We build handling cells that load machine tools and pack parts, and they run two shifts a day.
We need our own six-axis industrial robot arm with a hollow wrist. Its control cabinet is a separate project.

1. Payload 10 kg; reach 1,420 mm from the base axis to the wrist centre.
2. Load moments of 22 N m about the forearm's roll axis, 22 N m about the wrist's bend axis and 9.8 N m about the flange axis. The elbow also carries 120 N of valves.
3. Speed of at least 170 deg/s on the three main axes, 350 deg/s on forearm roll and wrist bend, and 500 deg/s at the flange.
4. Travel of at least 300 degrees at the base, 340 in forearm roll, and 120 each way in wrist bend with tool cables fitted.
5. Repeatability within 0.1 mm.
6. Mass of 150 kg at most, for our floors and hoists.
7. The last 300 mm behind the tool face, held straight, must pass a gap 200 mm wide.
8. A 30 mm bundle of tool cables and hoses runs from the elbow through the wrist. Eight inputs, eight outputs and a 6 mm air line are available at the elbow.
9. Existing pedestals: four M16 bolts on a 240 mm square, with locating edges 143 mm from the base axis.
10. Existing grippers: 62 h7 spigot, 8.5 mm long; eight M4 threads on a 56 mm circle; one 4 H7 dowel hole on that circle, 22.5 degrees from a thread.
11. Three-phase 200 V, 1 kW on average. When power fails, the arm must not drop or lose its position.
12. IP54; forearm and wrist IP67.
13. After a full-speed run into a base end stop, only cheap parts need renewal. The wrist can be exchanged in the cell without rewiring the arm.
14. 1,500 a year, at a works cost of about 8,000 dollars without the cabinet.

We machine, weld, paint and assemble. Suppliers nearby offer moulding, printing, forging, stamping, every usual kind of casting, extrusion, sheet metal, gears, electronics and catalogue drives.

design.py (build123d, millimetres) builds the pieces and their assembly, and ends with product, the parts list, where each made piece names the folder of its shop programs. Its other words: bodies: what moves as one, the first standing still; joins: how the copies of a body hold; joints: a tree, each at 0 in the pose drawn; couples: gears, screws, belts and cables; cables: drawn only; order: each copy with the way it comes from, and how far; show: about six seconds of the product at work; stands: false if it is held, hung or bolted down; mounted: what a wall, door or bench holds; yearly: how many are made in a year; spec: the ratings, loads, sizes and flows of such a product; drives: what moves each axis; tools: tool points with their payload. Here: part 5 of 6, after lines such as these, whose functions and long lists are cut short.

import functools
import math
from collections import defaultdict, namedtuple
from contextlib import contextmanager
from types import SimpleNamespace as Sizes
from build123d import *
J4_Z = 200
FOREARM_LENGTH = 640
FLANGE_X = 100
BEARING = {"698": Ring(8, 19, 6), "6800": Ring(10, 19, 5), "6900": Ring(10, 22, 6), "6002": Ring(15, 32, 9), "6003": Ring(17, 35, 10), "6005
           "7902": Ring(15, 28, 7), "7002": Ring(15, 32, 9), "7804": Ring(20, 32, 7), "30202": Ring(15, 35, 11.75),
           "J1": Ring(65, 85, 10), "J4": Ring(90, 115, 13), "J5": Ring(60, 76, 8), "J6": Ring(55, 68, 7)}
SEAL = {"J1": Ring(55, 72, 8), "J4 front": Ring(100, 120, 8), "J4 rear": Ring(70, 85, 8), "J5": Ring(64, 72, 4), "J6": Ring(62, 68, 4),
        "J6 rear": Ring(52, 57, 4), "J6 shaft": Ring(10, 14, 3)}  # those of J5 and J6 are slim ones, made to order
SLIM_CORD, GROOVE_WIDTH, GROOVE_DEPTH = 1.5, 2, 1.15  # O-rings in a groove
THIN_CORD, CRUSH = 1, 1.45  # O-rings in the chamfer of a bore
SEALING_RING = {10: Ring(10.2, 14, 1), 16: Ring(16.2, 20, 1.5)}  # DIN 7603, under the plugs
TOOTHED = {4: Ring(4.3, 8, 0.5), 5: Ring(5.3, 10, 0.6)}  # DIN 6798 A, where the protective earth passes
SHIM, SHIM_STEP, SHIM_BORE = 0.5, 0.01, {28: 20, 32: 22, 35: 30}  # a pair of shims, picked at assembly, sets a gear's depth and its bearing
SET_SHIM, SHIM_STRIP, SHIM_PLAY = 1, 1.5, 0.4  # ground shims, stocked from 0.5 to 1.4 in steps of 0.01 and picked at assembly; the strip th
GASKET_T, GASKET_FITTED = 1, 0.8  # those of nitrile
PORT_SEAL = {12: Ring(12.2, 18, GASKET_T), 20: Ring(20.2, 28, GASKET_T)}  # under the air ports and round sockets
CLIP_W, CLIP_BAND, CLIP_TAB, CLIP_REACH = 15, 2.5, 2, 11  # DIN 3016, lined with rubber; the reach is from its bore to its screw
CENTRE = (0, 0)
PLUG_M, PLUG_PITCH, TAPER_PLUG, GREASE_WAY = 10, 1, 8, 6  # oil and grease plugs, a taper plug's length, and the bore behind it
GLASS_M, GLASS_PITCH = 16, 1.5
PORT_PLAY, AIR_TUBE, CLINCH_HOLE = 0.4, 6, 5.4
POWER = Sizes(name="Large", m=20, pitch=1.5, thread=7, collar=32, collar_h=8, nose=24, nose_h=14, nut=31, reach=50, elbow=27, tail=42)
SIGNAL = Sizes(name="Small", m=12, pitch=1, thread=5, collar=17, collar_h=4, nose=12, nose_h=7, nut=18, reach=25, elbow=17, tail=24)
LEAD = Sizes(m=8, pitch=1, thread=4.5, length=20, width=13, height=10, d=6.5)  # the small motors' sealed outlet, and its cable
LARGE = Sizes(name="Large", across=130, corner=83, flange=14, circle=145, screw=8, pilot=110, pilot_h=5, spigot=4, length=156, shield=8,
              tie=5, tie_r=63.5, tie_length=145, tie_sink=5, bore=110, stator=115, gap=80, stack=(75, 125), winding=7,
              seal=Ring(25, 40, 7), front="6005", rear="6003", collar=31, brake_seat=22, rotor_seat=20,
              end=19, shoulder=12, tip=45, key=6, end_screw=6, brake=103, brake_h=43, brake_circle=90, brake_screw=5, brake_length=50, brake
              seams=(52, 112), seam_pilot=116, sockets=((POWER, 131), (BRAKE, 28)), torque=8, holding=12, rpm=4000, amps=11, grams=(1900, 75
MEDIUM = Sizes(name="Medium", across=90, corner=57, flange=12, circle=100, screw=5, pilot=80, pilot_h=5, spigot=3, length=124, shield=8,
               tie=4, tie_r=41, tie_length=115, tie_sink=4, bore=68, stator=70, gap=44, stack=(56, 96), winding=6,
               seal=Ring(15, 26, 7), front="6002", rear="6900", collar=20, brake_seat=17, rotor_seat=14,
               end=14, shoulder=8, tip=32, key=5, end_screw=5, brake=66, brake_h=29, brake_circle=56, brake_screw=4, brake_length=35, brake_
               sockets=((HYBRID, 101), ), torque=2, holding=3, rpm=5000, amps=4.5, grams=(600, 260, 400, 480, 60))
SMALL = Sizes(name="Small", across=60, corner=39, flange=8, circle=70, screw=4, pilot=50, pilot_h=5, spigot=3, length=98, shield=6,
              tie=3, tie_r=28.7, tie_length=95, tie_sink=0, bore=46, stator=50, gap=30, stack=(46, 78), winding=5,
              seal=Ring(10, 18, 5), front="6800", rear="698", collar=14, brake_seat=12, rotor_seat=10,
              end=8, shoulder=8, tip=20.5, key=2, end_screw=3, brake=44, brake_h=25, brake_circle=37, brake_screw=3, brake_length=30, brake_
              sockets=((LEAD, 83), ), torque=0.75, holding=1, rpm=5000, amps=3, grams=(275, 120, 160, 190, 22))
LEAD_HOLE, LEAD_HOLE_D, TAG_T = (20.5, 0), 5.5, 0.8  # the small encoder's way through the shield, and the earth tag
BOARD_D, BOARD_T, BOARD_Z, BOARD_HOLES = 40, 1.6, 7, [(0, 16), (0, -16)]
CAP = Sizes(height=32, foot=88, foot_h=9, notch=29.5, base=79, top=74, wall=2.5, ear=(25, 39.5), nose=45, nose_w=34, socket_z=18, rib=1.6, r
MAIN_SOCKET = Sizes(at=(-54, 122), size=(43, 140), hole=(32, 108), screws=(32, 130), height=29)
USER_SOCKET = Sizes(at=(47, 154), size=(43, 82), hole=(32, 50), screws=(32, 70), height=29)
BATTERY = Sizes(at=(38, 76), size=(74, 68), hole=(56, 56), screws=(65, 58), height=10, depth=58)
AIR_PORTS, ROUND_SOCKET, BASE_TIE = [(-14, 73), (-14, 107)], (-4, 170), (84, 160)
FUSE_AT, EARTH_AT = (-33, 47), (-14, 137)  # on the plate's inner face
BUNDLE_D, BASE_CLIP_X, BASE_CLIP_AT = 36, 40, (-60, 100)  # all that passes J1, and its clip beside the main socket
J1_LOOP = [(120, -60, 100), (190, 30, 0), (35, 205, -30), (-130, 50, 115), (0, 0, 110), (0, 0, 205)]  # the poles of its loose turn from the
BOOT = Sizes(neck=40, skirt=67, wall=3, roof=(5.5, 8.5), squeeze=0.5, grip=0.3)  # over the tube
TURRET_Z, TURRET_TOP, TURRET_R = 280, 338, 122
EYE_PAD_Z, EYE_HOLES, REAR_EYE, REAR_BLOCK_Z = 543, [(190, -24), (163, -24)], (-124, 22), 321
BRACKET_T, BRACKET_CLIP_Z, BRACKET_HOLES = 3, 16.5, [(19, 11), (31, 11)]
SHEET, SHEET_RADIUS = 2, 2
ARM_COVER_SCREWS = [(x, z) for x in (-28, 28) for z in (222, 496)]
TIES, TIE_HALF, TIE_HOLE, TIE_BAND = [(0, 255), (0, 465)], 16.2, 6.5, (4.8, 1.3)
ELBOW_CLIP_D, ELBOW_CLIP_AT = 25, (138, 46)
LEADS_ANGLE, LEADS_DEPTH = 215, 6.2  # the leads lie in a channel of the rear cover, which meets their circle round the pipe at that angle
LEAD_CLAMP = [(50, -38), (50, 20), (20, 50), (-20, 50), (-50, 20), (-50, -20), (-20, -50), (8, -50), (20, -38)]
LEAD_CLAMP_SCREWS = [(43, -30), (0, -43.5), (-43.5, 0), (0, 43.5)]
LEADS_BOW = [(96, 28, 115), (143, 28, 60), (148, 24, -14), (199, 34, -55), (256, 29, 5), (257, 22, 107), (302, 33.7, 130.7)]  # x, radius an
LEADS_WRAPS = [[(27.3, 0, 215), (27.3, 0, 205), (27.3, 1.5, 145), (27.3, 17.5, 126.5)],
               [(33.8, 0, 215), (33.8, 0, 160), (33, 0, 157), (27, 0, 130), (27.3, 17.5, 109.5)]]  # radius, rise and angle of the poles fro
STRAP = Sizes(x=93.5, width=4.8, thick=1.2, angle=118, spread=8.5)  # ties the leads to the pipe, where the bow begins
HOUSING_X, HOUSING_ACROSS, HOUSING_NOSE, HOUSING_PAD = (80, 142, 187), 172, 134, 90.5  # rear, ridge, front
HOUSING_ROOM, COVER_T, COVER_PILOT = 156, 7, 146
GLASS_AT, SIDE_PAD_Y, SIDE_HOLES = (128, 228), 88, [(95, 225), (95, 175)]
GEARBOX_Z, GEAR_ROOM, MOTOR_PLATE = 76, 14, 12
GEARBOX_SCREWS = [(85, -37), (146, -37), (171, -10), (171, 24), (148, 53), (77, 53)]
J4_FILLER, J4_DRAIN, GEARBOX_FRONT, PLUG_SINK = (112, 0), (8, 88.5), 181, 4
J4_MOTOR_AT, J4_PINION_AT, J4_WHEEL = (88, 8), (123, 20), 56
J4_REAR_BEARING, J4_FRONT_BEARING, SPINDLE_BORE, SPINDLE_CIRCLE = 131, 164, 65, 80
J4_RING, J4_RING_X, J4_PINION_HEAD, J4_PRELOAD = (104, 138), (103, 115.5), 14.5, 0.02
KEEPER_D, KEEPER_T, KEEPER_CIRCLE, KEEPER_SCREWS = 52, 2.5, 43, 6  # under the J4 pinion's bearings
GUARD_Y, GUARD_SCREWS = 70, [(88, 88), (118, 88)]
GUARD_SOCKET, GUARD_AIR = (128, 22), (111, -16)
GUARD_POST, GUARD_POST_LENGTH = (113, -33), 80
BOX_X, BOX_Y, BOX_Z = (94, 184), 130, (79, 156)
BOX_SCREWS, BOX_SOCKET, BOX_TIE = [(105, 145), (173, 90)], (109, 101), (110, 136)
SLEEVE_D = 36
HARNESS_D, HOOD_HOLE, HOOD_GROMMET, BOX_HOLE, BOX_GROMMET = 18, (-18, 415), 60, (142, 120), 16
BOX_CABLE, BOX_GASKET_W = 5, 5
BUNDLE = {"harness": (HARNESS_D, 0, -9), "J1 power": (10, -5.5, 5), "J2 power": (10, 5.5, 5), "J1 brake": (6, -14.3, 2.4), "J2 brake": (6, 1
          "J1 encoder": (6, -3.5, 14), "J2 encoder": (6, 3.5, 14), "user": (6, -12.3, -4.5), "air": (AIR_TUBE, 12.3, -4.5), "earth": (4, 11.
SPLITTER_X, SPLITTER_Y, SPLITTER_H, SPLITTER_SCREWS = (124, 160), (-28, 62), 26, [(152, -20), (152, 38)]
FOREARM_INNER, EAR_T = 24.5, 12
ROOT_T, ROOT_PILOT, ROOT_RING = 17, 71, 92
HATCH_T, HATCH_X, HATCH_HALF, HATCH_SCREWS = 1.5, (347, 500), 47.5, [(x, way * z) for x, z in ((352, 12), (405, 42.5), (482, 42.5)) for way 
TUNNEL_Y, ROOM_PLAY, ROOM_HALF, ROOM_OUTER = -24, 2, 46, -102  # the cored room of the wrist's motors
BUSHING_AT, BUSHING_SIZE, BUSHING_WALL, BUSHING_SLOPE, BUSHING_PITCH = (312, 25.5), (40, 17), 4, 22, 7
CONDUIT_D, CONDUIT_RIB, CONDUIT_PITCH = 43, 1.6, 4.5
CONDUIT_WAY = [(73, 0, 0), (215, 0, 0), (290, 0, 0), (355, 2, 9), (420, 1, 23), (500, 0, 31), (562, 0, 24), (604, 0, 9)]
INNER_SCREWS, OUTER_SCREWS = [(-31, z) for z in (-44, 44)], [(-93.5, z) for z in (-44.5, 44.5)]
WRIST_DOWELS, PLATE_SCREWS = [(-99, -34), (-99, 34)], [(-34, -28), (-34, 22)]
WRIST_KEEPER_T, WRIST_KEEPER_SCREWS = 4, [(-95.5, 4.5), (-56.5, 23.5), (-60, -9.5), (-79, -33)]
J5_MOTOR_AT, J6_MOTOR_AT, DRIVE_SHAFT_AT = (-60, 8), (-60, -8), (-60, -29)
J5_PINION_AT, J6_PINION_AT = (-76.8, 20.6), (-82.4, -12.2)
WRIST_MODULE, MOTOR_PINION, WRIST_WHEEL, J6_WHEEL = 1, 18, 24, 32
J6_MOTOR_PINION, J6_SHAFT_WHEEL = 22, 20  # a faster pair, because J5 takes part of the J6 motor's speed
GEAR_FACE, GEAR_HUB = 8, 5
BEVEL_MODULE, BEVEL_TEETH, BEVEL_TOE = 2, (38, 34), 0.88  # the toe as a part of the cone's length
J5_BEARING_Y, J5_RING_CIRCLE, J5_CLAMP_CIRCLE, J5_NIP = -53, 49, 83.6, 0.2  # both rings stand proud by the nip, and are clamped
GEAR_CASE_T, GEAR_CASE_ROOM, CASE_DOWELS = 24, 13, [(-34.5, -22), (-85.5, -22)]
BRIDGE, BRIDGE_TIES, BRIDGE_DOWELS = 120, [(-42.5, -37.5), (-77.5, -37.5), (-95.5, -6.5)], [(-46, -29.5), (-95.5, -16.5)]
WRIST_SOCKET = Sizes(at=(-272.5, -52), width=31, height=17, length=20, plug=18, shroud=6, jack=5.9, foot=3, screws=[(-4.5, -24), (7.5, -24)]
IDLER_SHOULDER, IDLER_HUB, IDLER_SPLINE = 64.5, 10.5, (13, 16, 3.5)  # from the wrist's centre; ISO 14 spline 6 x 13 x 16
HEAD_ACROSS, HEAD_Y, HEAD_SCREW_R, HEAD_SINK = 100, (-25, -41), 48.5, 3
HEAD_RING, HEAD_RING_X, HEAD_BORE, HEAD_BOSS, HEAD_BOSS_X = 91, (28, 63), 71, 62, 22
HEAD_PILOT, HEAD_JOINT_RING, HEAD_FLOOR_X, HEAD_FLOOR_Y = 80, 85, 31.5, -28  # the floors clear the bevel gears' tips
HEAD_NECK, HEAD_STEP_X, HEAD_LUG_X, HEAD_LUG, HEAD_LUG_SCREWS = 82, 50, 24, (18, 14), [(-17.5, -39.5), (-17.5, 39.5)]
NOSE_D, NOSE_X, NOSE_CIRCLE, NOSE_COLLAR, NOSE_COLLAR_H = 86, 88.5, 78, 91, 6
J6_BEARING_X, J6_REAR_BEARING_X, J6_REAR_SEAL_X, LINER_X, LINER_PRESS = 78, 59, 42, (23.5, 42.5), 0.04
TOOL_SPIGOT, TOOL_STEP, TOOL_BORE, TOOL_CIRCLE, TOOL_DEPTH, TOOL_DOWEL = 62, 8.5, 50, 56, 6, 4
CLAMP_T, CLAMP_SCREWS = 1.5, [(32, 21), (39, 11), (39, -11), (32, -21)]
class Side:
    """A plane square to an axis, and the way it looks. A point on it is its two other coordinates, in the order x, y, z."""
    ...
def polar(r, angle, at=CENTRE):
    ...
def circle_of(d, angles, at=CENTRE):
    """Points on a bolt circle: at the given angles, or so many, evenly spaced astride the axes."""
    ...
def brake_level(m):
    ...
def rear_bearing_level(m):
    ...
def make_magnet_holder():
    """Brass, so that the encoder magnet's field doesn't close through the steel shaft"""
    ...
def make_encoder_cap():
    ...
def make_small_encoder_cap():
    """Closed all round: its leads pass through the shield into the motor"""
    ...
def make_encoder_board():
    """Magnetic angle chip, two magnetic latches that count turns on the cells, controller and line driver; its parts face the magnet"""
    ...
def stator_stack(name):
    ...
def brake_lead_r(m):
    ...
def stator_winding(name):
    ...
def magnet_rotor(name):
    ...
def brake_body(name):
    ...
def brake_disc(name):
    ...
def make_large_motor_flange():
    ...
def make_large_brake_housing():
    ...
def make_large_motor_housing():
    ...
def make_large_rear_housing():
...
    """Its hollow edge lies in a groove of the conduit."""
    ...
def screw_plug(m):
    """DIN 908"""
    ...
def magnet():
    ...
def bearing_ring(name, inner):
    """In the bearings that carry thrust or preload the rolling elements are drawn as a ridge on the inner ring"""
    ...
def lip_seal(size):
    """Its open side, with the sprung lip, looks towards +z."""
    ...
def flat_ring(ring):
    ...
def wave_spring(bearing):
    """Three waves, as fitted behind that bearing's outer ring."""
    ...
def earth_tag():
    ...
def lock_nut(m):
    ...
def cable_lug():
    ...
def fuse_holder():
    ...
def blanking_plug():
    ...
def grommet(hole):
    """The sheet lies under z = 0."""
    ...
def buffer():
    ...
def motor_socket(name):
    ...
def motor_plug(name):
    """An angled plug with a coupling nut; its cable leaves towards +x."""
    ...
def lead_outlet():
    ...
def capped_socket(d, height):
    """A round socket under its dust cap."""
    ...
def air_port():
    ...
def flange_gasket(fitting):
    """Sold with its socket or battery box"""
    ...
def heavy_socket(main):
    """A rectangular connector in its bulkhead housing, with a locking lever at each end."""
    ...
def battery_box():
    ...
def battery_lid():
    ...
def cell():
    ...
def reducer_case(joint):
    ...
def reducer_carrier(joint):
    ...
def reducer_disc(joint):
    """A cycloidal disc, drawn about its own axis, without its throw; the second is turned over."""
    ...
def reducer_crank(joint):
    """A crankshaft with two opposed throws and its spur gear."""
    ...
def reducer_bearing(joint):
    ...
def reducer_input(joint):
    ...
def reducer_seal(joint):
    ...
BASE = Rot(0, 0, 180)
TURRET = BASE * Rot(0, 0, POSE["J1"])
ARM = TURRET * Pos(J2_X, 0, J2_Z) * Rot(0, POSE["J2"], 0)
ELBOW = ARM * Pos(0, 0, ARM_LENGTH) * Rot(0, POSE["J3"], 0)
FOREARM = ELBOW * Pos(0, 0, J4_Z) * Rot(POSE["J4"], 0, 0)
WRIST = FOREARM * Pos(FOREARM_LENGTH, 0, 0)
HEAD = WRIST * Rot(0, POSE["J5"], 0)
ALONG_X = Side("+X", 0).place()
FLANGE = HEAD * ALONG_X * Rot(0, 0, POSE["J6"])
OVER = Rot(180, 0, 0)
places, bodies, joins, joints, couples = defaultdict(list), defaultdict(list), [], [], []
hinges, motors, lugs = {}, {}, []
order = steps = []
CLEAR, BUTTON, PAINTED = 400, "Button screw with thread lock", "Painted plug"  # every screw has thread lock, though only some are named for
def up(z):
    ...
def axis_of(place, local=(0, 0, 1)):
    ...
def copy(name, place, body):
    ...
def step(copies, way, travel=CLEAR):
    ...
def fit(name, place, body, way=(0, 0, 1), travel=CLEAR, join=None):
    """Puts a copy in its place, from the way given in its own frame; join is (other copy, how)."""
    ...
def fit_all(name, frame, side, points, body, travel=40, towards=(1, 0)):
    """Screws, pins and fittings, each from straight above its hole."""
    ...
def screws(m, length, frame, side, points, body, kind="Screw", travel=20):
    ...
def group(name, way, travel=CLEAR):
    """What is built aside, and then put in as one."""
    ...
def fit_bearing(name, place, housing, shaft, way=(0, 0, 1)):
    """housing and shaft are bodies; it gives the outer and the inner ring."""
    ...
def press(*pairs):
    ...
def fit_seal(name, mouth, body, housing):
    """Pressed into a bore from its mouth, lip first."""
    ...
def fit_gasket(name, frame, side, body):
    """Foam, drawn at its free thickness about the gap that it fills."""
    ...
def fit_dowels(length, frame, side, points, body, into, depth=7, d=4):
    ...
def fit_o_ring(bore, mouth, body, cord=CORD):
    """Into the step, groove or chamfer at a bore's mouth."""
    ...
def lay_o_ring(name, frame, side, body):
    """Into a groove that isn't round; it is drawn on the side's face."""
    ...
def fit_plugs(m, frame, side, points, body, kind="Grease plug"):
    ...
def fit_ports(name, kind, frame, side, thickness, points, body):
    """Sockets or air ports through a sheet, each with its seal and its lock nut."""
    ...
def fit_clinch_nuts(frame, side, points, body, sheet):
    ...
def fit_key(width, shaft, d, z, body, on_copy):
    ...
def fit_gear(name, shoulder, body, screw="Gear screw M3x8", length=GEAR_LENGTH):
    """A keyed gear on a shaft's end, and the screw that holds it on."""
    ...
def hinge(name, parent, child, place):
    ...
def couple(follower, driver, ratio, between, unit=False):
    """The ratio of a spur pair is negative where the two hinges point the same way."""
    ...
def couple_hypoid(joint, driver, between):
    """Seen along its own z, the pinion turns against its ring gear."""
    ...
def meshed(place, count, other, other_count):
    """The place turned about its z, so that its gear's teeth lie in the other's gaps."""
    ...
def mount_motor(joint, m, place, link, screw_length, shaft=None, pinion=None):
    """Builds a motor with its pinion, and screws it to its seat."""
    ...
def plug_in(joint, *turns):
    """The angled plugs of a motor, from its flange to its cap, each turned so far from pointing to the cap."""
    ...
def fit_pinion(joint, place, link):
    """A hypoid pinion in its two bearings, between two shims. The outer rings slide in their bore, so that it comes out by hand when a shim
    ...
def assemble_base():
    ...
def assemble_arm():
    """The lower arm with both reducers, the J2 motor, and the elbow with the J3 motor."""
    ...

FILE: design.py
def assemble_j4():
    along, spindle_place = ELBOW * Side("+X", 0).place(J4_AT), FOREARM * ALONG_X
    rings = [fit_bearing("J4", along * up(J4_FRONT_BEARING), "elbow", "forearm")]
    fit_seal("J4 front seal", ELBOW * HOUSING_FRONT.place(J4_AT), "elbow", "Elbow-1")
    spindle = fit("J4 spindle", spindle_place, "forearm")  # a tube through the empty rear seat backs the front inner ring
    rings.append(fit_bearing("J4", along * up(J4_REAR_BEARING), "elbow", "forearm", (0, 0, -1)))  # pressed by both rings, with spindle and elbow on a stepped anvil
    press(*((outer, "Elbow-1") for outer, _ in rings), *((inner, spindle) for _, inner in rings))
    place = ELBOW * GEARBOX_FACE.back(GEAR_ROOM).place(J4_PINION_AT)
    pinion, floor = fit_pinion("J4", place, "elbow"), GEARBOX_FACE.down(GEAR_ROOM - SHIM)
    fit("Large keeper", ELBOW * floor.place(J4_PINION_AT), "elbow")
    screws(3, 8, ELBOW, floor.down(-KEEPER_T), keeper_holes(J4_PINION_AT), "elbow", BUTTON)
    wheel = fit_gear("J4 gear", place * OVER, "J4 pinion", "Gear screw M4x8")
    for name, x in (("J4 shim", J4_REAR_BEARING + J4_PRELOAD), ("J4 depth shim", J4_REAR_BEARING - SET_SHIM)):
        fit(name, spindle_place * up(x), "forearm", (0, 0, -1))
    ring = fit("J4 hypoid ring gear", spindle_place, "forearm", (0, 0, -1))
    with group("forearm", axis_of(FOREARM, (1, 0, 0))):
        forearm, bushing = fit("Forearm", FOREARM, "forearm"), copy("Lead bushing", FOREARM * TUNNEL_WALL.place(BUSHING_AT), "forearm")
        steps.append({"put": [bushing], "path": [axis_of(FOREARM, (0, -18, 0)), axis_of(FOREARM, (CLEAR, 0, 0))]})
        joins.append([bushing, forearm, "snap"])
        for bore, cord in ((ROOT_RING, SLIM_CORD), (ROOT_PILOT, THIN_CORD)):
            fit_o_ring(bore, FOREARM * FOREARM_ROOT.place(), "forearm", cord)
    screws(5, 80, spindle_place, Side("-Z", J4_REAR_BEARING - 13), circle_of(SPINDLE_CIRCLE, 8), "forearm")
    fit_o_ring(COVER_PILOT, ELBOW * HOUSING_BACK.place(J4_AT), "elbow")
    with group("rear cover", axis_of(ELBOW, (-1, 0, 0))):
        cover = fit("Rear cover", ELBOW, "elbow")
        fit("J4 rear seal", along * up(HOUSING_X[0] + 11 - SEAL["J4 rear"].width), "elbow", join=(cover, "press"))
    screws(5, 14, ELBOW, HOUSING_BACK.down(-COVER_T), COVER_SCREWS, "elbow", BUTTON)
    with group("conduit pipe", axis_of(ELBOW, (-1, 0, 0))):
        pipe = fit("Conduit pipe", along, "elbow")
        fit("Lead clamp", ELBOW, "elbow", (-1, 0, 0), join=(pipe, "weld"))
        fit("Lead strap", along * up(STRAP.x) * Rot(0, 0, STRAP.angle), "elbow", join=(pipe, "tie"))
    screws(4, 8, ELBOW, LEAD_CLAMP_FACE, in_channel(LEAD_CLAMP_SCREWS), "elbow", BUTTON)
    fit_dowels(12, ELBOW, GEARBOX_FACE, GEARBOX_DOWELS, "elbow", "Elbow-1")
    with group("J4 motor plate", axis_of(ELBOW, (0, 0, -1)), 30):
        fit("J4 motor plate", ELBOW, "elbow")
        lay_o_ring("Gearbox O-ring", ELBOW, GEARBOX_FACE.back(), "elbow")
    screws(4, 16, ELBOW, J4_PAD.down(4.5), GEARBOX_SCREWS, "elbow")
    seat = ELBOW * J4_PAD.place(J4_MOTOR_AT, towards=(0, 1))
    motor = mount_motor("J4", SMALL, seat, "elbow", 14, meshed(seat * OVER, MOTOR_PINION, place * OVER, J4_WHEEL) * OVER, ("Motor pinion", ))
    hinge("J4", "elbow", "forearm", along * up(J4_FRONT_BEARING))
    couple_hypoid("J4", "J4", [pinion, ring])
    couple("J4 rotor", "J4 pinion", J4_WHEEL / MOTOR_PINION, [motor.pinion, wheel])
    fit_glass(ELBOW * SIDE_PAD.place(GLASS_AT), "elbow")
    for side, at in ((HOUSING_TOP, J4_FILLER), (Side("+X", GEARBOX_FRONT), J4_DRAIN)):
        fit_plugs(PLUG_M, ELBOW, side.down(PLUG_SINK), [at], "elbow", PAINTED)


def fit_glass(place, body):
    step([copy(name, place, body) for name in ("Sight glass", "Sight glass reflector")], axis_of(place), 30)


def assemble_wrist():
    """The beam with the J5 bearing, both hypoid sets and both motors; then the head."""
    outward, fixed = (frame * Side("-Y", 0).place() for frame in (HEAD, WRIST))
    floor = BEAM_BACK.down(GEAR_ROOM)
    rear_shoulder = J6_PAD.level + SMALL.shoulder + GEAR_LENGTH + GEAR_HUB
    drive = WRIST * Side("+X", rear_shoulder).place(DRIVE_SHAFT_AT)
    with group("wrist", axis_of(WRIST, (1, 0, 0)), 500):
        beam = fit("Wrist beam", WRIST, "forearm")
        fit_bearing("J5", fixed * up(-J5_BEARING_Y), "forearm", "head")
        fit("J5 clamp ring", WRIST * J5_SEAT.place(), "forearm")
        screws(3, 8, WRIST, J5_SEAT.down(-3), circle_of(J5_CLAMP_CIRCLE, 8), "forearm", BUTTON)
        fit_seal("J5 seal", WRIST * BEAM_FACE.place(), "forearm", beam)
        hub = fit("J5 hub", outward * up(-HEAD_Y[1]), "head", (0, 0, -1))
        fit("J5 depth shim", outward * up(-J5_SEAT.level), "head")
        j5_ring = fit("J5 hypoid ring gear", outward * up(-J5_RING_SEAT.level), "head")
        screws(4, 12, outward, Side("+Z", 4 - J5_RING_SEAT.level), circle_of(J5_RING_CIRCLE, 8), "head")
        idlers = [fit_bearing("7804", outward * up(-HEAD_Y[1] - 2), "head", "J6 idler", (0, 0, -1))]
        fit("Shim ring 28", outward * up(-HEAD_Y[1] - 2 - SHIM), "J6 idler", (0, 0, -1))
        idler = fit("J6 idler bevel gear", outward, "J6 idler", (0, 0, -1))  # pressed as the J4 spindle is, before its second bearing
        idlers.append(fit_bearing("7804", outward * up(IDLER_SHOULDER - SHIM - BEARING["7804"].width), "head", "J6 idler"))
        press(*((outer, hub) for outer, _ in idlers), *((inner, idler) for _, inner in idlers))
        fit("Shim ring 28", outward * up(IDLER_SHOULDER - SHIM), "J6 idler")
        j6_ring = fit_gear("J6 hypoid ring gear", outward * up(IDLER_SHOULDER), "J6 idler", "Gear screw M5x10", IDLER_HUB)
        j5_place = WRIST * floor.back().place(J5_PINION_AT)
        j6_place = meshed(WRIST * floor.place(J6_PINION_AT), J6_WHEEL, drive, WRIST_WHEEL) * OVER
        j5_pinion, j6_pinion = fit_pinion("J5", j5_place, "forearm"), fit_pinion("J6", j6_place, "forearm")
        fit("Wrist keeper", WRIST, "forearm", (-1, 0, 0))
        screws(4, 12, WRIST, PINION_FLOOR.down(-WRIST_KEEPER_T), WRIST_KEEPER_SCREWS, "forearm")
        j5_wheel, j6_wheel = fit_gear("Wrist gear", j5_place * OVER, "J5 pinion"), fit_gear("J6 gear", j6_place * OVER, "J6 pinion")
        fit("Beam gasket", WRIST * BEAM_CHEEK.place(depth=(GASKET_T - GASKET_FITTED) / 2), "forearm")
        fit("Beam cover", WRIST, "forearm", BEAM_CHEEK.normal)
        screws(3, 14, WRIST, COVER_FACE, CHEEK_SCREWS, "forearm", BUTTON)
        fit_plugs(PLUG_M, WRIST, COVER_FACE, CHEEK_PLUGS, "forearm")
        fit_glass(WRIST * COVER_FACE.place(CHEEK_GLASS), "forearm")
        fit_dowels(24, WRIST, BEAM_BACK, WRIST_DOWELS, "forearm", beam, 6)
        with group("wrist motors", axis_of(WRIST, (-1, 0, 0))):
            lid = fit("Wrist plate", WRIST, "forearm")
            fit_seal("J6 shaft seal", WRIST * WRIST_PAD.place(DRIVE_SHAFT_AT), "forearm", lid)
            lay_o_ring("Wrist O-ring", WRIST, BEAM_BACK.back(), "forearm")
            seat = WRIST * WRIST_PAD.place(J5_MOTOR_AT, towards=(-1, 0))
            j5_motor = mount_motor("J5", SMALL, seat, "forearm", 14, meshed(seat * OVER, MOTOR_PINION, j5_place * OVER, WRIST_WHEEL) * OVER, ("Motor pinion", ))
            with group("bridge", axis_of(WRIST, (-1, 0, 0))):
                bridge = fit("Motor bridge", WRIST, "forearm")
                for end in (WRIST_PAD.back(), CASE_FRONT.back()):
                    fit_dowels(12, WRIST, end, BRIDGE_DOWELS, "forearm", bridge)
            case = fit("J6 gear case", WRIST, "forearm", (-1, 0, 0))
            screws(4, 150, WRIST, CASE_BACK, BRIDGE_TIES, "forearm", "Tie screw")
            fit("Wrist socket", WRIST * CASE_TOP.place(WRIST_SOCKET.at), "forearm")
            screws(3, 8, WRIST, CASE_TOP.down(-WRIST_SOCKET.foot), SOCKET_SCREWS, "forearm", BUTTON)
            front = fit_bearing("6800", drive * up(DRIVE_SHAFT_SPAN - BEARING["6800"].width), "forearm", "J6 drive shaft")
            shoulders = drive * OVER, drive * up(DRIVE_SHAFT_SPAN)
            with group("drive shaft", axis_of(drive, (0, 0, -1))):
                shaft = fit("J6 drive shaft", drive, "J6 drive shaft")
                for shoulder in shoulders:
                    fit_key(2, shoulder, SMALL.end, (GEAR_LENGTH - 0.5) / 2, "J6 drive shaft", shaft)
            fit("Small wave spring", drive * up(BEARING["6800"].width), "forearm", (0, 0, -1))
            rear = fit_bearing("6800", drive, "forearm", "J6 drive shaft", (0, 0, -1))
            press((front[0], lid), (front[1], shaft), (rear[1], shaft))
            gears = [fit_gear(name, shoulder, "J6 drive shaft") for name, shoulder in zip(("J6 shaft gear", "Wrist gear"), shoulders)]
            fit_dowels(12, WRIST, CASE_BACK, CASE_DOWELS, "forearm", case)
            fit("J6 motor plate", WRIST, "forearm", (-1, 0, 0))
            seat = WRIST * J6_PAD.place(J6_MOTOR_AT, towards=(0, 1))
            j6_motor = mount_motor("J6", SMALL, seat, "forearm", 30, meshed(seat * OVER, J6_MOTOR_PINION, drive * OVER, J6_SHAFT_WHEEL) * OVER, ("J6 motor pinion", ))
        screws(4, 18, WRIST, BEAM_BACK.back(12), PLATE_SCREWS, "forearm")
    screws(5, 35, WRIST, BEAM_BACK.back(12), INNER_SCREWS, "forearm")
    plug = WRIST * CASE_TOP.place(WRIST_SOCKET.at)
    steps.append({"put": [copy("Wrist plug", plug, "forearm")], "path": [axis_of(FOREARM, (0, 36, 0)), axis_of(FOREARM, (0, 0, CLEAR))]})
    screws(3, 25, plug, Side("+Y", WRIST_SOCKET.plug), [(WRIST_SOCKET.jack, WRIST_SOCKET.height / 2)], "forearm")
    for y, z in OUTER_SCREWS:
        screw = copy("Screw M5x35", FOREARM * FOREARM_FRONT.back(EAR_T).place((y, z)), "forearm")
        steps.append({"put": [screw], "path": [axis_of(FOREARM, (-38, 0, 0)), axis_of(FOREARM, (0, -abs(z), z))]})

    with group("head", axis_of(HEAD, (0, 1, 0))):
        head = fit("Wrist head", HEAD, "head")
        fit("Head liner", HEAD * ALONG_X, "head", join=(head, "press"))
        fit_o_ring(HEAD_JOINT_RING, HEAD * HEAD_JOINT.place(), "head", SLIM_CORD)
        fit_o_ring(HEAD_BORE, HEAD * HEAD_FRONT.place(), "head", THIN_CORD)
    screws(4, 18, HEAD, HEAD_FACE.down(HEAD_SINK), HEAD_SCREWS, "head")
    screws(5, 10, HEAD, HEAD_LUG_FACE.down(HEAD_SINK), HEAD_LUG_SCREWS, "head")
    along = HEAD * ALONG_X
    fit("J6 depth shim", along * up(HEAD_RING_X[1]), "head")
    with group("J6 output", axis_of(along)):
        nose = fit("Nose ring", along, "head")
        rings = [fit_bearing("J6", along * up(J6_BEARING_X), "head", "flange")]
        fit_seal("J6 seal", along * up(FLANGE_X - TOOL_STEP), "head", nose)
        flange = fit("Tool flange", FLANGE, "flange")  # pressed as the J4 spindle is, before its rear bearing
        rings.append(fit_bearing("J6", along * up(J6_REAR_BEARING_X), "head", "flange", (0, 0, -1)))
        fit("J6 lock nut", FLANGE, "flange", (0, 0, -1))
        bevel = fit("J6 flange bevel gear", FLANGE, "flange", (0, 0, -1), join=(flange, "press"))
        fit("J6 rear seal", FLANGE * up(J6_REAR_SEAL_X) * OVER, "flange", join=(bevel, "press"))
        press(*((outer, nose) for outer, _ in rings), *((inner, flange) for _, inner in rings))
    screws(3, 25, along, Side("+Z", NOSE_X - 5.5), circle_of(NOSE_CIRCLE, 8), "head")

    hinge("J5", "forearm", "head", WRIST * Side("+Y", J5_BEARING_Y).place())
    hinge("J6", "head", "flange", along * up(J6_BEARING_X))
    hinge("J6 idler", "head", "J6 idler", outward * up(IDLER_SHOULDER))
    hinge("J6 drive shaft", "forearm", "J6 drive shaft", drive)
    couple_hypoid("J5", "J5", [j5_pinion, j5_ring])
    couple("J5 rotor", "J5 pinion", WRIST_WHEEL / MOTOR_PINION, [j5_motor.pinion, j5_wheel])
    couples.append({"follows": "J6 idler", "drive": "J6", "ratio": -BEVEL_TEETH[1] / BEVEL_TEETH[0], "between": [idler, bevel]})
    couple_hypoid("J6", "J6 idler", [j6_pinion, j6_ring])  # the idler rides on the head, so this pinion turns with J5 too, and the controller makes up for it
    couple("J6 drive shaft", "J6 pinion", J6_WHEEL / WRIST_WHEEL, [gears[1], j6_wheel])
    couple("J6 rotor", "J6 drive shaft", J6_SHAFT_WHEEL / J6_MOTOR_PINION, [j6_motor.pinion, gears[0]])


def dress():
    """Covers, conduit, plugs and lifting eyes."""
    fit_gasket("Hatch gasket", FOREARM, HATCH_FACE, "forearm")
    steps.append({"put": [copy("Motor hatch", FOREARM, "forearm")], "path": [axis_of(FOREARM, (0, 5, 0)), axis_of(FOREARM, (0, 0, CLEAR))]})
    screws(4, 8, FOREARM, HATCH_TOP, HATCH_SCREWS, "forearm", BUTTON)
    fit("Conduit clamp", HEAD, "head", (0, 1, 0))
    screws(3, 6, HEAD, HEAD_BACK.down(-CLAMP_T), CLAMP_SCREWS, "head", "Bright screw")
    fit("Conduit guard", FOREARM, "forearm", (0, 1, 0))
    for side in GUARD_EARS:
        screws(4, 8, FOREARM, side.down(-SHEET), [CENTRE], "forearm", BUTTON)
    fit("Harness splitter", ELBOW, "elbow", (0, 0, -1), 100)
    screws(4, 10, ELBOW, J4_PAD.down(-4), SPLITTER_SCREWS, "elbow")
    fit_all("Guard standoff", ELBOW, J4_PAD, [GUARD_POST], "elbow", 100)
    with group("motor guard", axis_of(ELBOW, (0, 1, 0))):
        fit("Motor guard", ELBOW, "elbow")
        fit_ports("White capped socket", POWER, ELBOW, GUARD_PAD.down(-SHEET), SHEET, [GUARD_SOCKET], "elbow")
        fit_ports("Air port", SIGNAL, ELBOW, GUARD_PAD.down(-SHEET), SHEET, [GUARD_AIR], "elbow")
    steps[-1] = {"put": ["@motor guard"], "path": [axis_of(ELBOW, (16, 0, 0)), axis_of(ELBOW, (0, CLEAR, 0))]}  # its tab passes in front of the motor
    screws(5, 10, ELBOW, GUARD_PAD.down(-SHEET), GUARD_SCREWS, "elbow")
    screws(4, 8, ELBOW, GUARD_TAB.back(SHEET), [GUARD_POST], "elbow", BUTTON)
    wall, back = SIDE_PAD.down(-SHEET), Side("-X", BOX_X[0])
    with group("junction bracket", axis_of(ELBOW, (0, 1, 0))):
        bracket = fit("Junction bracket", ELBOW, "elbow")
        fit_clinch_nuts(ELBOW, wall, BOX_SCREWS, "elbow", bracket)
        fit(f"Grommet {BOX_GROMMET}", ELBOW * wall.place(BOX_HOLE), "elbow", travel=20, join=(bracket, "snap"))
    screws(6, 10, ELBOW, wall, SIDE_HOLES, "elbow", BUTTON)
    fit_all("Box standoff", ELBOW, wall, BOX_SCREWS, "elbow")
    fit_gasket("Box gasket", ELBOW, wall, "elbow")
    with group("junction box", axis_of(ELBOW, (0, 1, 0))):
        box = fit("Junction box", ELBOW, "elbow")
        walls = [fit(name, ELBOW, "elbow", (way, 0, 0), join=(box, "weld")) for name, way in (("Box socket wall", -1), ("Box end wall", 1))]
        fit_clinch_nuts(ELBOW, back, tie_screws(BOX_TIE), "elbow", walls[0])
        fit_ports("Red capped socket", POWER, ELBOW, back, SHEET, [BOX_SOCKET], "elbow")
        fit("Tie bracket", ELBOW * back.place(BOX_TIE), "elbow")
        screws(4, 6, ELBOW, back.down(-SHEET), tie_screws(BOX_TIE), "elbow", BUTTON)
    screws(4, 10, ELBOW, Side("+Y", BOX_Y), BOX_SCREWS, "elbow", BUTTON)
    with group("arm cover", axis_of(ARM, (0, -1, 0))):
        cover = fit("Arm cover", ARM, "lower arm")
        joins.extend([tie, cover, "snap"] for tie in fit_all("Cable tie", ARM, ARM_BACK.back(), TIES, "lower arm"))
    fit_all("Toothed washer M5", ARM, ARM_BACK.down(-SHEET), ARM_COVER_SCREWS, "lower arm")
    screws(5, 10, ARM, ARM_BACK.down(-SHEET - TOOTHED[5].width), ARM_COVER_SCREWS, "lower arm")
    plug_in("J1", 180, -90, -125)
    plug_in("J2", -90, 0, -125)
    plug_in("J3", -90, -130)
    fit_all("Eye bolt", TURRET, Side("+Z", EYE_PAD_Z), EYE_HOLES[:1], "turret")
    fit_all("Eye bolt", TURRET, REAR_EYE_SEAT, [REAR_EYE], "turret", towards=(1, 3))


for stage in (assemble_base, assemble_arm, assemble_j4, assemble_wrist, dress):
    stage()


# ================================================================ cables
# Rails, all from the controller's cabinet by the main socket:
#   200 V three-phase from the six-axis amplifier, one output a motor: J1 and J2 11 A (33 A peak), J3 4.5 A (14 A peak), J4 to J6 3 A (9 A peak);
#   24 V, 4 A from the stop board for the six brakes, which fall when the emergency stop cuts the amplifier;
#   5 V, 1 A and an RS-485 pair from the amplifier for each encoder board; 6 V from the four cells, fused at 0.5 A, keeps the boards counting;
#   24 V, 1 A with eight inputs and eight outputs for the gripper's socket;
#   protective earth to a screw in the base and on to the connector plate, by a core of each power cable to a screw in every motor, and so to its link,
#   and by a wire of its own to the lower arm, which carries no motor.
# J1 and J2 have a power, a brake and an encoder cable each. The harness takes J3 to J6 and the gripper to the splitter under the elbow;
# from there J3 has a power and an encoder cable, and J4, J5 and J6 one cable each (4 x 0.34 mm2, a brake pair and three fine pairs under a screen, rated to flex at 7.5 diameters).
# Those of J5 and J6 end in the wrist's plug, behind the hatch. The user's cable and the air tube run beside the harness.
# Both ends of each span that twists or swings are held: by clips in the base, on the turret and on the elbow, by ties on the lower arm, and at J4 by the strap on the pipe and the bushing.
cables = []
FRAMES = {"base": BASE, "turret": TURRET, "lower arm": ARM, "elbow": ELBOW, "forearm": FOREARM, "head": HEAD}
Point = namedtuple("Point", "body at way")
EARTH_WIRE = "#8fb520 plastic"
UP, FORWARD, BACKWARD, LEFT = (0, 0, 1), (1, 0, 0), (-1, 0, 0), (0, 1, 0)


def via(body, *points, frame=None):
    """Points on a body: (x, y, z), or (x, y, z, heading)."""
    frame = frame or FRAMES[body]
    return [Point(body, (frame * Pos(*p[:3])).position, Vector(axis_of(frame, p[3])) if len(p) > 3 else None) for p in points]


def into_plug(joint, name):
    return via(motors[joint].link, (0, 0, 0, (0, 0, -1)), frame=motors[joint].plugs[name])


def headings(points):
    chords = [(b.at - a.at).normalized() for a, b in zip(points, points[1:])]
    return [(p.way or before + after).normalized() for p, before, after in zip(points, chords[:1] + chords, chords + chords[-1:])]


def cable(d, *runs, finish="black rubber"):
    points = [p for run in runs for p in run]
    cables.append({"d": d, "finish": finish, "through": [[p.body, list(p.at), list(way)] for p, way in zip(points, headings(points))]})


def loop_frames(count=12, between=4):
    """The bundle's section, carried without twist from the J1 tube back through the loose turn to the clip in the base."""
    way, across, frames = Edge.make_bezier((BASE_CLIP_X - BRACKET_CLIP_Z + CLIP_W / 2, *BASE_CLIP_AT), *J1_LOOP), Vector(FORWARD), []
    for k in range(count * between, -1, -1):
        at, heading = way @ (k / count / between), way % (k / count / between)
        across -= heading * across.dot(heading)
        frames.insert(0, BASE * Plane(at, x_dir=across, z_dir=heading).location)
    return [frames[0] * up(-CLIP_W), *frames[::between]]


LOOP = loop_frames()


def through_j1(name):
    """At its place in the bundle, from the clip in the base to the one on the turret: 590 long, so J1 twists it by 290 degrees a metre."""
    _, u, v = BUNDLE[name]
    return ([via("base", (u, v, 0, UP), frame=frame)[0] for frame in LOOP]
            + via("turret", *((u, v, TURRET_TOP + z, UP) for z in (BOOT.roof[0], BRACKET_CLIP_Z + CLIP_W / 2))))


def from_panel(at, depth=16):
    return via("base", (PANEL.level + depth, *at, FORWARD))

def from_main_socket(name):
    """The bundle fans out to the socket's contacts."""
    _, y, z = (BASE.inverse() * LOOP[0] * Pos(*BUNDLE[name][1:])).position - Vector(0, *BASE_CLIP_AT)
    return from_panel((MAIN_SOCKET.at[0] + y - 1, MAIN_SOCKET.at[1] - 10 + 1.5 * z))


def up_the_arm(offset=0, turn=0):
    """From the hood to the elbow's clip: so far from the harness's middle, and so far round it."""
    trough = ARM_BACK.level + TIE_BAND[1] + HARNESS_D / 2  # tied to the cover
    way = {"turret": [((-11, -33, 416), (1, -0.2, 0.1)), ((-38, -103, 432), (1, -0.2, 0)), ((-36, -176, 375), (1, 0.5, 0.2)), ((23, -218, 320), (0.3, 1, 0.3)), ((125, -228, 312), (0, 1, 0.4))],
           "lower arm": [((-28, -203, -53), (-0.5, 1, 0)), ((0, -186, 15), (-1, 0.4, 0), UP), ((0, -179, 90), BACKWARD), ((0, -174, 122), BACKWARD), ((0, -174, 150), BACKWARD),
                         ((0, trough + 2, 205), BACKWARD), ((0, trough, 250), BACKWARD, UP), ((0, trough, 480), BACKWARD, UP), ((0, -176.5, 540), BACKWARD), ((-3, -177, 575), BACKWARD), ((-17, -190, 606), (-1, 0.2, -0.4))],
           "elbow": [((-38, -235, -21), (0, 0.4, -1)), ((-10, -286, -42), (0, 0.4, -1)), ((75, -294, -44), (-0.6, 1, -0.6)), ((137, -192, 23), (-1, 0, 0))]}
    rows = [(via(body, (*at, *heading))[0], Vector(axis_of(FRAMES[body], across))) for body in way for at, across, *heading in way[body]]
    ways = headings(through_j1("harness")[-1:] + [p for p, _ in rows] + in_elbow_clip(0))[1:-2]
    return [Point(p.body, p.at + (across - heading * across.dot(heading)).normalized().rotate(Axis((0, 0, 0), heading), turn) * offset, heading) for (p, across), heading in zip(rows, ways)]


def in_elbow_clip(side):
    (x, z), clip = ELBOW_CLIP_AT, GUSSET.level - BRACKET_CLIP_Z
    return via("elbow", *((x - 5.1 * side, clip + way * CLIP_W / 2, z + (-7.6 if side else 3.3), LEFT) for way in (-1, 1)))


def to_splitter(x, z):
    return via("elbow", (x, SPLITTER_Y[0], z, LEFT))


def from_splitter(y, z):
    return via("elbow", (SPLITTER_X[0], y, z, BACKWARD))


def into_lug(k, body="base"):
    return via(body, (0, 0, 0, BACKWARD), frame=lugs[k])


def lay_turret_cables():
    ways = {"J1 power": [(-15, 7, 387), (-40, 12, 399), (-75, 24, 387), (-99, 60, 356), (-110, 86, 359), (-118, 107, 385)],
            "J1 brake": [(-27, 6, 385), (-61, 24, 386), (-86, 49, 383)],
            "J1 encoder": [(-17, 22, 388), (-60, 39, 396), (-86, 50, 430), (-82, 58, 482)],
            "J2 power": [(19, 7, 392), (49, 17, 402), (77, 40, 384), (73, 99, 347), (86, 117, 338)],
            "J2 brake": [(25, 7, 383), (55, 18, 385), (84, 42, 370), (110, 68, 361), (138, 67, 360)],
            "J2 encoder": [(14, 22, 394), (48, 26, 410), (77, 52, 386), (84, 92, 368), (106, 129, 370)]}
    for name, points in ways.items():
        cable(BUNDLE[name][0], from_main_socket(name), through_j1(name), via("turret", *points), into_plug(*name.split()))
    cells, fuse, inner, y = from_panel(BATTERY.at, BATTERY.depth - 7), PANEL_INSIDE.level + 12, PANEL.level + 16, MAIN_SOCKET.at[0]
    cable(3, cells, via("base", (-32, 20, 66), (-52, 2, 52), (fuse, FUSE_AT[0] + 30, FUSE_AT[1], BACKWARD)), finish="red rubber")
    cable(3, via("base", (fuse, FUSE_AT[0] + 10, FUSE_AT[1], FORWARD), (-65, -30, 58), (-66, y + 13, 71), (inner, y + 8, 74, BACKWARD)), finish="red rubber")
    cable(3, from_panel((BATTERY.at[0], BATTERY.at[1] + 8), BATTERY.depth - 7), via("base", (-28, 20, 82), (-36, -30, 76), (inner, y, 74, BACKWARD)))
    lug = via("base", (0, 0, 0, FORWARD), frame=lugs[0])
    cable(4, lug, via("base", (-72, 10, 183), (-52, 5, 179), (-49, -26, 176), (-66, y + 10, 171), (inner, y + 6, 171, BACKWARD)), finish=EARTH_WIRE)
    cable(4, lug, via("base", (-77, 13, 180), (-73, 22, 157), (-86, 19, 141)), into_lug(1), finish=EARTH_WIRE)
    cable(4, from_panel(ROUND_SOCKET, 10), via("base", (-62, 20, 170), (PANEL.level + 16, USER_SOCKET.at[0], 170, BACKWARD)))


def lay_arm_cables():
    beside = HARNESS_D / 2 + 4
    cable(HARNESS_D, from_main_socket("harness"), through_j1("harness"), up_the_arm(), in_elbow_clip(0), to_splitter(134, 52), finish="dark grey rubber")
    for loop in (slice(1, 9), slice(14, 20)):  # the sleeves round the loops at J2 and J3
        cable(SLEEVE_D, up_the_arm()[loop], finish="light grey fabric")
    cable(6, from_panel((USER_SOCKET.at[0], 140)), via("base", (-52, 20, 149), (-52, -45, 154), (-36, -81, 124), (-11, -78, 96)), through_j1("user"), up_the_arm(-beside), in_elbow_clip(-1), to_splitter(141, 41))
    cable(AIR_TUBE, from_panel(AIR_PORTS[1], 12), through_j1("air"), up_the_arm(beside), in_elbow_clip(1),
          via("elbow", (128, -40, 33), (128, -5, 24), (126, 24, 8), (116, 43, -11), (GUARD_AIR[0], GUARD_Y - 12, GUARD_AIR[1], LEFT)), finish="blue plastic")
    cable(4, from_main_socket("earth"), through_j1("earth"), up_the_arm(beside - 1.5, -26)[:12], into_lug(2, "lower arm"), finish=EARTH_WIRE)
    cable(5, via("elbow", (GUARD_SOCKET[0] + 4, 42, J4_PAD.level - SPLITTER_H, (0, 0, -1)), (GUARD_SOCKET[0], GUARD_Y - 10, GUARD_SOCKET[1], LEFT)))
    (x, z), wall = BOX_HOLE, SIDE_PAD_Y + SHEET / 2
    cable(BOX_CABLE, via("elbow", (138, SPLITTER_Y[1], 52, LEFT), (140, 79, 69, UP), (x, 70, 103, UP), (x, wall - 2, z, LEFT), (x, wall + 3, z, LEFT), (126, 110, 110, (-1, 0, -0.6)), (BOX_X[0] + 10, *BOX_SOCKET, BACKWARD)))
    cable(7, from_splitter(50, 50), via("elbow", (20, 53, 51, BACKWARD), (-40, 60, 51)), into_plug("J3", "power"))
    cable(6, from_splitter(58, 44), via("elbow", (20, 60, 53, BACKWARD), (-36, 67, 53), (-68, 74, 38)), into_plug("J3", "encoder"))
    cable(2.5, via("elbow", *((-38, *polar(8, angle, (63.5, 52)), (0, *polar(1, angle + 90))) for angle in range(0, 361, 90))), finish="black plastic")  # a tie round the two


def round_j4(poles, count):
    """Points and headings, evenly along a curve whose poles are given by x, radius and angle about the J4 axis."""
    curve = Edge.make_bezier(*poles)
    for k in range(count + 1):
        (x, r, angle), (run, out, turn) = curve @ (k / count), curve % (k / count)
        yield Vector(x, *polar(r, angle)), Vector(run, *polar(r * math.radians(turn), angle + 90, polar(out, angle))).normalized()


def in_the_bow(beside, count=10):
    """From the strap on the pipe to the bushing. It is long enough for either end of J4, and nowhere in that range bends tighter than 60."""
    points = []
    for k, (at, heading) in list(enumerate(round_j4(LEADS_BOW, count)))[1:-1]:
        outward = Vector(0, at.Y, at.Z).rotate(Axis.X, (180 - LEADS_BOW[-1][2]) * (k / count) ** 4)  # the two lie side by side on the pipe, and one over the other at the bushing
        points += via("forearm", (*(at + outward.cross(heading).normalized() * beside), heading))
    return points


def lay_wrist_cables():
    outlet = lambda joint, end, way: via(motors[joint].link, (SMALL.across / 2 + LEAD.height / 2, 0, SMALL.sockets[0][1] + end, (0, 0, way)), frame=motors[joint].place)
    cable(LEAD.d, from_splitter(43, 42), via("elbow", (100, 43, 32)), outlet("J4", 7 - LEAD.length, 1))
    (x, y), s, level = WRIST_SOCKET.at, WRIST_SOCKET, CASE_TOP.level + WRIST_SOCKET.height / 2
    rear, front = (FOREARM_LENGTH + x + way * s.width / 2 for way in (-1, 1))
    cable(LEAD.d, outlet("J5", 7, 1), via("forearm", (385, -96, 18), (373, -87, 27), (front - 14, y - s.length, level, LEFT)))
    cable(LEAD.d, outlet("J6", 7 - LEAD.length, -1), via("forearm", (rear, y - s.length / 2, level, FORWARD)))
    sunk, slant, along = HOUSING_X[0] - COVER_T + LEADS_DEPTH - LEAD.d / 2, (*polar(1, -BUSHING_SLOPE), 0), (0, *polar(1, LEADS_ANGLE - 90))
    risers = [[(79, 60, 55), (55, 60, 78), (51, 53, 101), (54, 36, 116), (58, 24, 124)], [(82, 50, 58), (48, 52, 66), (37, 44, 87), (51, 22, 111), (56, 17, 117)]]
    for way, riser, wrap in zip((-1, 1), risers, LEADS_WRAPS):
        beside = way * BUSHING_PITCH / 2
        bushing = Vector(BUSHING_AT[0], TUNNEL_Y - BUSHING_WALL / 2, BUSHING_AT[1] + beside)
        cable(LEAD.d, from_splitter(54 - beside, 58.5), via("elbow", *riser, (sunk, *in_channel([(wrap[0][0], LEAD_CLAMP[0][1])])[0], along)),
              via("elbow", *((at.X, at.Y, J4_Z + at.Z, heading) for at, heading in round_j4([(sunk + rise, r, angle) for r, rise, angle in wrap], 6))),
              in_the_bow(beside), via("forearm", *((*(bushing + Vector(slant) * run), slant) for run in (-10, 8)), (rear, y + s.plug - 6, level - 0.5 + beside, FORWARD)))


def lay_motor_leads(motor):
    """Inside a motor: three phases from the winding, the earth from its tag, two leads from the brake, and the encoder's six cores in two sleeves."""
    m = motor.size

    def leads(count, d, *points, beside=0, finish="black rubber"):
        for k in range(count):
            cable(d, via(motor.link, *((r, (k - (count - 1) / 2) * d + beside, z) for r, z in points), frame=motor.place), finish=finish)

    mouths = [(m.across / 2 - kind.thread, z) for kind, z in m.sockets]
    leads(3, 2.5 if m is LARGE else 1.6, (m.bore / 2 - 4, m.stack[1] + m.winding - 1.5), mouths[0], finish="red rubber")
    cable(1.6, via(motor.link, (10, 0, 1.5, FORWARD), frame=motor.earth), via(motor.link, (mouths[0][0], 2, mouths[0][1] + 1), frame=motor.place), finish=EARTH_WIRE)
    if m is LARGE:
        leads(2, 1.5, (m.brake / 2, mouths[1][1]), mouths[1])
    else:
        r = brake_lead_r(m)
        leads(2, 0.9, (r, brake_level(m) + m.brake_h), (r, m.stack[0]), (r, m.stack[1]), (mouths[0][0], mouths[0][1] + 1.5))
    edge = BOARD_D / 2 - 1, m.length + BOARD_Z - 2.5
    if m is SMALL:
        leads(2, 2.4, edge, (LEAD_HOLE[0], m.length), (LEAD_HOLE[0], rear_bearing_level(m) + 1), (LEAD_HOLE[0] + 4, rear_bearing_level(m) - 2), mouths[0])
    else:
        leads(2, 2.4, edge, (BOARD_D / 2 + 7, m.length + 9), (CAP.nose - 1 - SIGNAL.thread, m.length + CAP.socket_z))


def lay_conduit():
    """The tube for the tool's cables, from the rear cover through J4 to the wrist head, with one rib wound round it for its corrugations"""
    tube = CONDUIT_D - 2 * CONDUIT_RIB
    points = via("forearm", *CONDUIT_WAY) + via("head", *((HEAD_BOSS_X + x, 0, 0, FORWARD) for x in (-4, 1)))
    cable(tube, points, finish="black plastic")
    ends = [(p.at, way) for p, way in zip(points, headings(points))][4:]
    middle = Wire([Edge.make_bezier(a, a + u * (b - a).length / 3, b - v * (b - a).length / 3, b) for (a, u), (b, v) in zip(ends, ends[1:])])
    count, beside = round(middle.length / CONDUIT_PITCH * 4), Vector(axis_of(FOREARM, LEFT))
    for body, quarters in (("forearm", range(-8, count - 20)), ("head", range(count - 20, count - 8))):
        rib = []
        for k in quarters:
            t = max(k, 0) / count
            across = Plane(middle @ t, x_dir=beside - (middle % t) * beside.dot(middle % t), z_dir=middle % t).location * Rot(0, 0, 90 * k)
            rib += via(body, (tube / 2 + 0.4, 0, min(k, 0) * CONDUIT_PITCH / 4, (0, 1, CONDUIT_PITCH / math.pi / tube)), frame=across)
        cable(1.5 * CONDUIT_RIB, rib, finish="black plastic")


for stage in (lay_turret_cables, lay_arm_cables, lay_wrist_cables, lay_conduit):
    stage()
for motor in motors.values():
    lay_motor_leads(motor)


def copies(name, shape):
    return [place * shape for place in places[name]]


if __name__ == "__main__":
    assembly = Compound(children=[
        *copies("Base", make_base()),  # Base
        *copies("Cable tube", make_cable_tube()),  # Cable tube
        *copies("J1 centre gear", make_j1_centre_gear()),  # J1 centre gear
        *copies("Connector plate", make_connector_plate()),  # Connector plate
        *copies("Panel gasket", make_panel_gasket()),  # Panel gasket
        *copies("Floor cover", make_floor_cover()),  # Floor cover
        *copies("Floor gasket", make_floor_gasket()),  # Floor gasket
        *copies("Clip bracket", make_clip_bracket()),  # Clip bracket
        *copies("Tie bracket", make_tie_bracket()),  # Tie bracket
        *copies("J1 stop pin", make_j1_stop_pin()),  # J1 stop pin
        *copies("Cable boot", make_cable_boot()),  # Cable boot
        *copies("Turret", make_turret()),  # Turret
        *copies("J1 stop block", make_j1_stop_block()),  # J1 stop block
        *copies("Turret hood", make_turret_hood()),  # Turret hood
        *copies("Large motor flange", make_large_motor_flange()),  # Large motor flange
        *copies("Large motor shaft", make_large_motor_shaft()),  # Large motor shaft
        *copies("Large brake housing", make_large_brake_housing()),  # Large brake housing
        *copies("Large motor housing", make_large_motor_housing()),  # Large motor housing
        *copies("Large rear housing", make_large_rear_housing()),  # Large rear housing
        *copies("Large motor shield", make_large_motor_shield()),  # Large motor shield
        *copies("Encoder cap", make_encoder_cap()),  # Encoder cap
        *copies("Encoder board", make_encoder_board()),  # Encoder board
        *copies("Magnet holder", make_magnet_holder()),  # Magnet holder
        *copies("J1 pinion", make_j1_pinion()),  # J1 pinion
        *copies("Lower arm", make_lower_arm()),  # Lower arm
        *copies("Elbow", make_elbow()),  # Elbow
        *copies("Medium motor flange", make_medium_motor_flange()),  # Medium motor flange
        *copies("Medium motor shaft", make_medium_motor_shaft()),  # Medium motor shaft
        *copies("Medium motor housing", make_medium_motor_housing()),  # Medium motor housing
        *copies("Medium motor shield", make_medium_motor_shield()),  # Medium motor shield
        *copies("J4 spindle", make_j4_spindle()),  # J4 spindle
        *copies("J4 shim", make_j4_shim()),  # J4 shim
        *copies("J4 depth shim", make_j4_depth_shim()),  # J4 depth shim
        *copies("Large keeper", make_large_keeper()),  # Large keeper
        *copies("J4 gear", make_j4_gear()),  # J4 gear
        *copies("Forearm", make_forearm()),  # Forearm
        *copies("Rear cover", make_rear_cover()),  # Rear cover
        *copies("Lead clamp", make_lead_clamp()),  # Lead clamp
        *copies("Conduit pipe", make_conduit_pipe()),  # Conduit pipe
        *copies("J4 motor plate", make_j4_motor_plate()),  # J4 motor plate
        *copies("Small motor flange", make_small_motor_flange()),  # Small motor flange
        *copies("Small motor shaft", make_small_motor_shaft()),  # Small motor shaft
        *copies("Small motor housing", make_small_motor_housing()),  # Small motor housing
        *copies("Small motor shield", make_small_motor_shield()),  # Small motor shield
        *copies("Small encoder cap", make_small_encoder_cap()),  # Small encoder cap
        *copies("Motor pinion", make_motor_pinion()),  # Motor pinion
        *copies("Wrist beam", make_wrist_beam()),  # Wrist beam
        *copies("J5 clamp ring", make_j5_clamp_ring()),  # J5 clamp ring
        *copies("J5 hub", make_j5_hub()),  # J5 hub
        *copies("J5 depth shim", make_j5_depth_shim()),  # J5 depth shim
        *copies("Wrist keeper", make_wrist_keeper()),  # Wrist keeper
        *copies("Wrist gear", make_wrist_gear()),  # Wrist gear
        *copies("J6 motor pinion", make_j6_motor_pinion()),  # J6 motor pinion
        *copies("J6 shaft gear", make_j6_shaft_gear()),  # J6 shaft gear
        *copies("J6 gear", make_j6_gear()),  # J6 gear
        *copies("Beam gasket", make_beam_gasket()),  # Beam gasket
        *copies("Beam cover", make_beam_cover()),  # Beam cover
        *copies("Wrist plate", make_wrist_plate()),  # Wrist plate
        *copies("Motor bridge", make_motor_bridge()),  # Motor bridge
        *copies("J6 gear case", make_j6_gear_case()),  # J6 gear case
        *copies("J6 drive shaft", make_j6_drive_shaft()),  # J6 drive shaft
        *copies("J6 motor plate", make_j6_motor_plate()),  # J6 motor plate
        *copies("Wrist head", make_wrist_head()),  # Wrist head
        *copies("Nose ring", make_nose_ring()),  # Nose ring
        *copies("J6 depth shim", make_j6_depth_shim()),  # J6 depth shim
        *copies("Tool flange", make_tool_flange()),  # Tool flange
        *copies("J6 lock nut", make_j6_lock_nut()),  # J6 lock nut
        *copies("Head liner", make_head_liner()),  # Head liner
        *copies("Hatch gasket", make_hatch_gasket()),  # Hatch gasket
        *copies("Motor hatch", make_motor_hatch()),  # Motor hatch
        *copies("Conduit clamp", make_conduit_clamp()),  # Conduit clamp
        *copies("Conduit guard", make_conduit_guard()),  # Conduit guard
        *copies("Motor guard", make_motor_guard()),  # Motor guard
        *copies("Junction bracket", make_junction_bracket()),  # Junction bracket
        *copies("Junction box", make_junction_box()),  # Junction box
        *copies("Box socket wall", make_box_socket_wall()),  # Box socket wall
        *copies("Box end wall", make_box_end_wall()),  # Box end wall
        *copies("Box gasket", make_box_gasket()),  # Box gasket
        *copies("Arm cover", make_arm_cover()),  # Arm cover
        *copies("J1 reducer crankshaft", reducer_crank("J1")),  # J1 reducer crankshaft
        *copies("J1 reducer case", reducer_case("J1")),  # J1 reducer case
        *copies("J1 reducer carrier", reducer_carrier("J1")),  # J1 reducer carrier
        *copies("J1 reducer disc", reducer_disc("J1")),  # J1 reducer disc
        *copies("J1 reducer main bearing", reducer_bearing("J1")),  # J1 reducer main bearing
        *copies("J1 reducer seal", reducer_seal("J1")),  # J1 reducer seal
        *copies("J1 reducer input gear", reducer_input("J1")),  # J1 reducer input gear
        *copies("Bearing J1 outer ring", bearing_ring("J1", inner=False)),  # Bearing J1 outer ring
        *copies("Bearing J1 inner ring", bearing_ring("J1", inner=True)),  # Bearing J1 inner ring
        *copies("Stop buffer", buffer()),  # Stop buffer
        *copies("Main socket", heavy_socket(main=True)),  # Main socket
        *copies("User socket", heavy_socket(main=False)),  # User socket
        *copies("Battery box", battery_box()),  # Battery box
        *copies("Main socket gasket", flange_gasket(MAIN_SOCKET)),  # Main socket gasket
        *copies("User socket gasket", flange_gasket(USER_SOCKET)),  # User socket gasket
        *copies("Battery box gasket", flange_gasket(BATTERY)),  # Battery box gasket
        *copies("Port seal 12", flat_ring(PORT_SEAL[12])),  # Port seal 12
        *copies("Port seal 20", flat_ring(PORT_SEAL[20])),  # Port seal 20
        *copies("Cell", cell()),  # Cell
        *copies("Battery box lid", battery_lid()),  # Battery box lid
        *copies("Air port", air_port()),  # Air port
        *copies("Lock nut M12", lock_nut(12)),  # Lock nut M12
        *copies("Blanking plug", blanking_plug()),  # Blanking plug
        *copies("Red capped socket", capped_socket(36, 22)),  # Red capped socket
        *copies("Lock nut M20", lock_nut(20)),  # Lock nut M20
        *copies("Fuse holder", fuse_holder()),  # Fuse holder
        *copies("Earth lug", cable_lug()),  # Earth lug
        *copies("J1 tube seal", lip_seal(SEAL["J1"])),  # J1 tube seal
        *copies("Sealing ring 10", flat_ring(SEALING_RING[10])),  # Sealing ring 10
        *copies("Grease plug M10", screw_plug(PLUG_M)),  # Grease plug M10
        *copies("Painted plug M10", screw_plug(PLUG_M)),  # Painted plug M10
        *copies("Grommet 60", grommet(60)),  # Grommet 60
        *copies("Bearing 6005 outer ring", bearing_ring("6005", inner=False)),  # Bearing 6005 outer ring
        *copies("Bearing 6005 inner ring", bearing_ring("6005", inner=True)),  # Bearing 6005 inner ring
        *copies("Large motor seal", lip_seal(LARGE.seal)),  # Large motor seal
        *copies("Large brake body", brake_body("Large")),  # Large brake body
        *copies("Large brake disc", brake_disc("Large")),  # Large brake disc
        *copies("Large rotor", magnet_rotor("Large")),  # Large rotor
        *copies("Large stator stack", stator_stack("Large")),  # Large stator stack
        *copies("Large stator winding", stator_winding("Large")),  # Large stator winding
        *copies("Bearing 6003 outer ring", bearing_ring("6003", inner=False)),  # Bearing 6003 outer ring
        *copies("Bearing 6003 inner ring", bearing_ring("6003", inner=True)),  # Bearing 6003 inner ring
        *copies("Encoder magnet", magnet()),  # Encoder magnet
        *copies("Large wave spring", wave_spring(LARGE.rear)),  # Large wave spring
        *copies("Medium wave spring", wave_spring(MEDIUM.rear)),  # Medium wave spring
        *copies("Small wave spring", wave_spring(SMALL.rear)),  # Small wave spring
        *copies("Earth tag", earth_tag()),  # Earth tag
        *copies("Lead outlet", lead_outlet()),  # Lead outlet
        *copies("Large motor socket", motor_socket("Large")),  # Large motor socket
        *copies("Medium motor socket", motor_socket("Medium")),  # Medium motor socket
        *copies("Brake motor socket", motor_socket("Brake")),  # Brake motor socket
        *copies("Small motor socket", motor_socket("Small")),  # Small motor socket

        *copies("Large motor plug", motor_plug("Large")),  # Large motor plug
        *copies("Medium motor plug", motor_plug("Medium")),  # Medium motor plug
        *copies("Brake motor plug", motor_plug("Brake")),  # Brake motor plug
        *copies("Small motor plug", motor_plug("Small")),  # Small motor plug
        *copies("J2 reducer crankshaft", reducer_crank("J2")),  # J2 reducer crankshaft
        *copies("J2 reducer case", reducer_case("J2")),  # J2 reducer case
        *copies("J2 reducer carrier", reducer_carrier("J2")),  # J2 reducer carrier
        *copies("J2 reducer disc", reducer_disc("J2")),  # J2 reducer disc
        *copies("J2 reducer main bearing", reducer_bearing("J2")),  # J2 reducer main bearing
        *copies("J2 reducer seal", reducer_seal("J2")),  # J2 reducer seal
        *copies("J2 reducer input gear", reducer_input("J2")),  # J2 reducer input gear
        *copies("J3 reducer crankshaft", reducer_crank("J3")),  # J3 reducer crankshaft
        *copies("J3 reducer case", reducer_case("J3")),  # J3 reducer case
        *copies("J3 reducer carrier", reducer_carrier("J3")),  # J3 reducer carrier
        *copies("J3 reducer disc", reducer_disc("J3")),  # J3 reducer disc
        *copies("J3 reducer main bearing", reducer_bearing("J3")),  # J3 reducer main bearing
        *copies("J3 reducer seal", reducer_seal("J3")),  # J3 reducer seal
        *copies("J3 reducer input gear", reducer_input("J3")),  # J3 reducer input gear
        *copies("Sealing ring 16", flat_ring(SEALING_RING[16])),  # Sealing ring 16
        *copies("Grease plug M16", screw_plug(GLASS_M)),  # Grease plug M16
        *copies("Bearing 6002 outer ring", bearing_ring("6002", inner=False)),  # Bearing 6002 outer ring
        *copies("Bearing 6002 inner ring", bearing_ring("6002", inner=True)),  # Bearing 6002 inner ring
        *copies("Medium motor seal", lip_seal(MEDIUM.seal)),  # Medium motor seal
        *copies("Medium brake body", brake_body("Medium")),  # Medium brake body
        *copies("Medium brake disc", brake_disc("Medium")),  # Medium brake disc
        *copies("Medium rotor", magnet_rotor("Medium")),  # Medium rotor
        *copies("Medium stator stack", stator_stack("Medium")),  # Medium stator stack
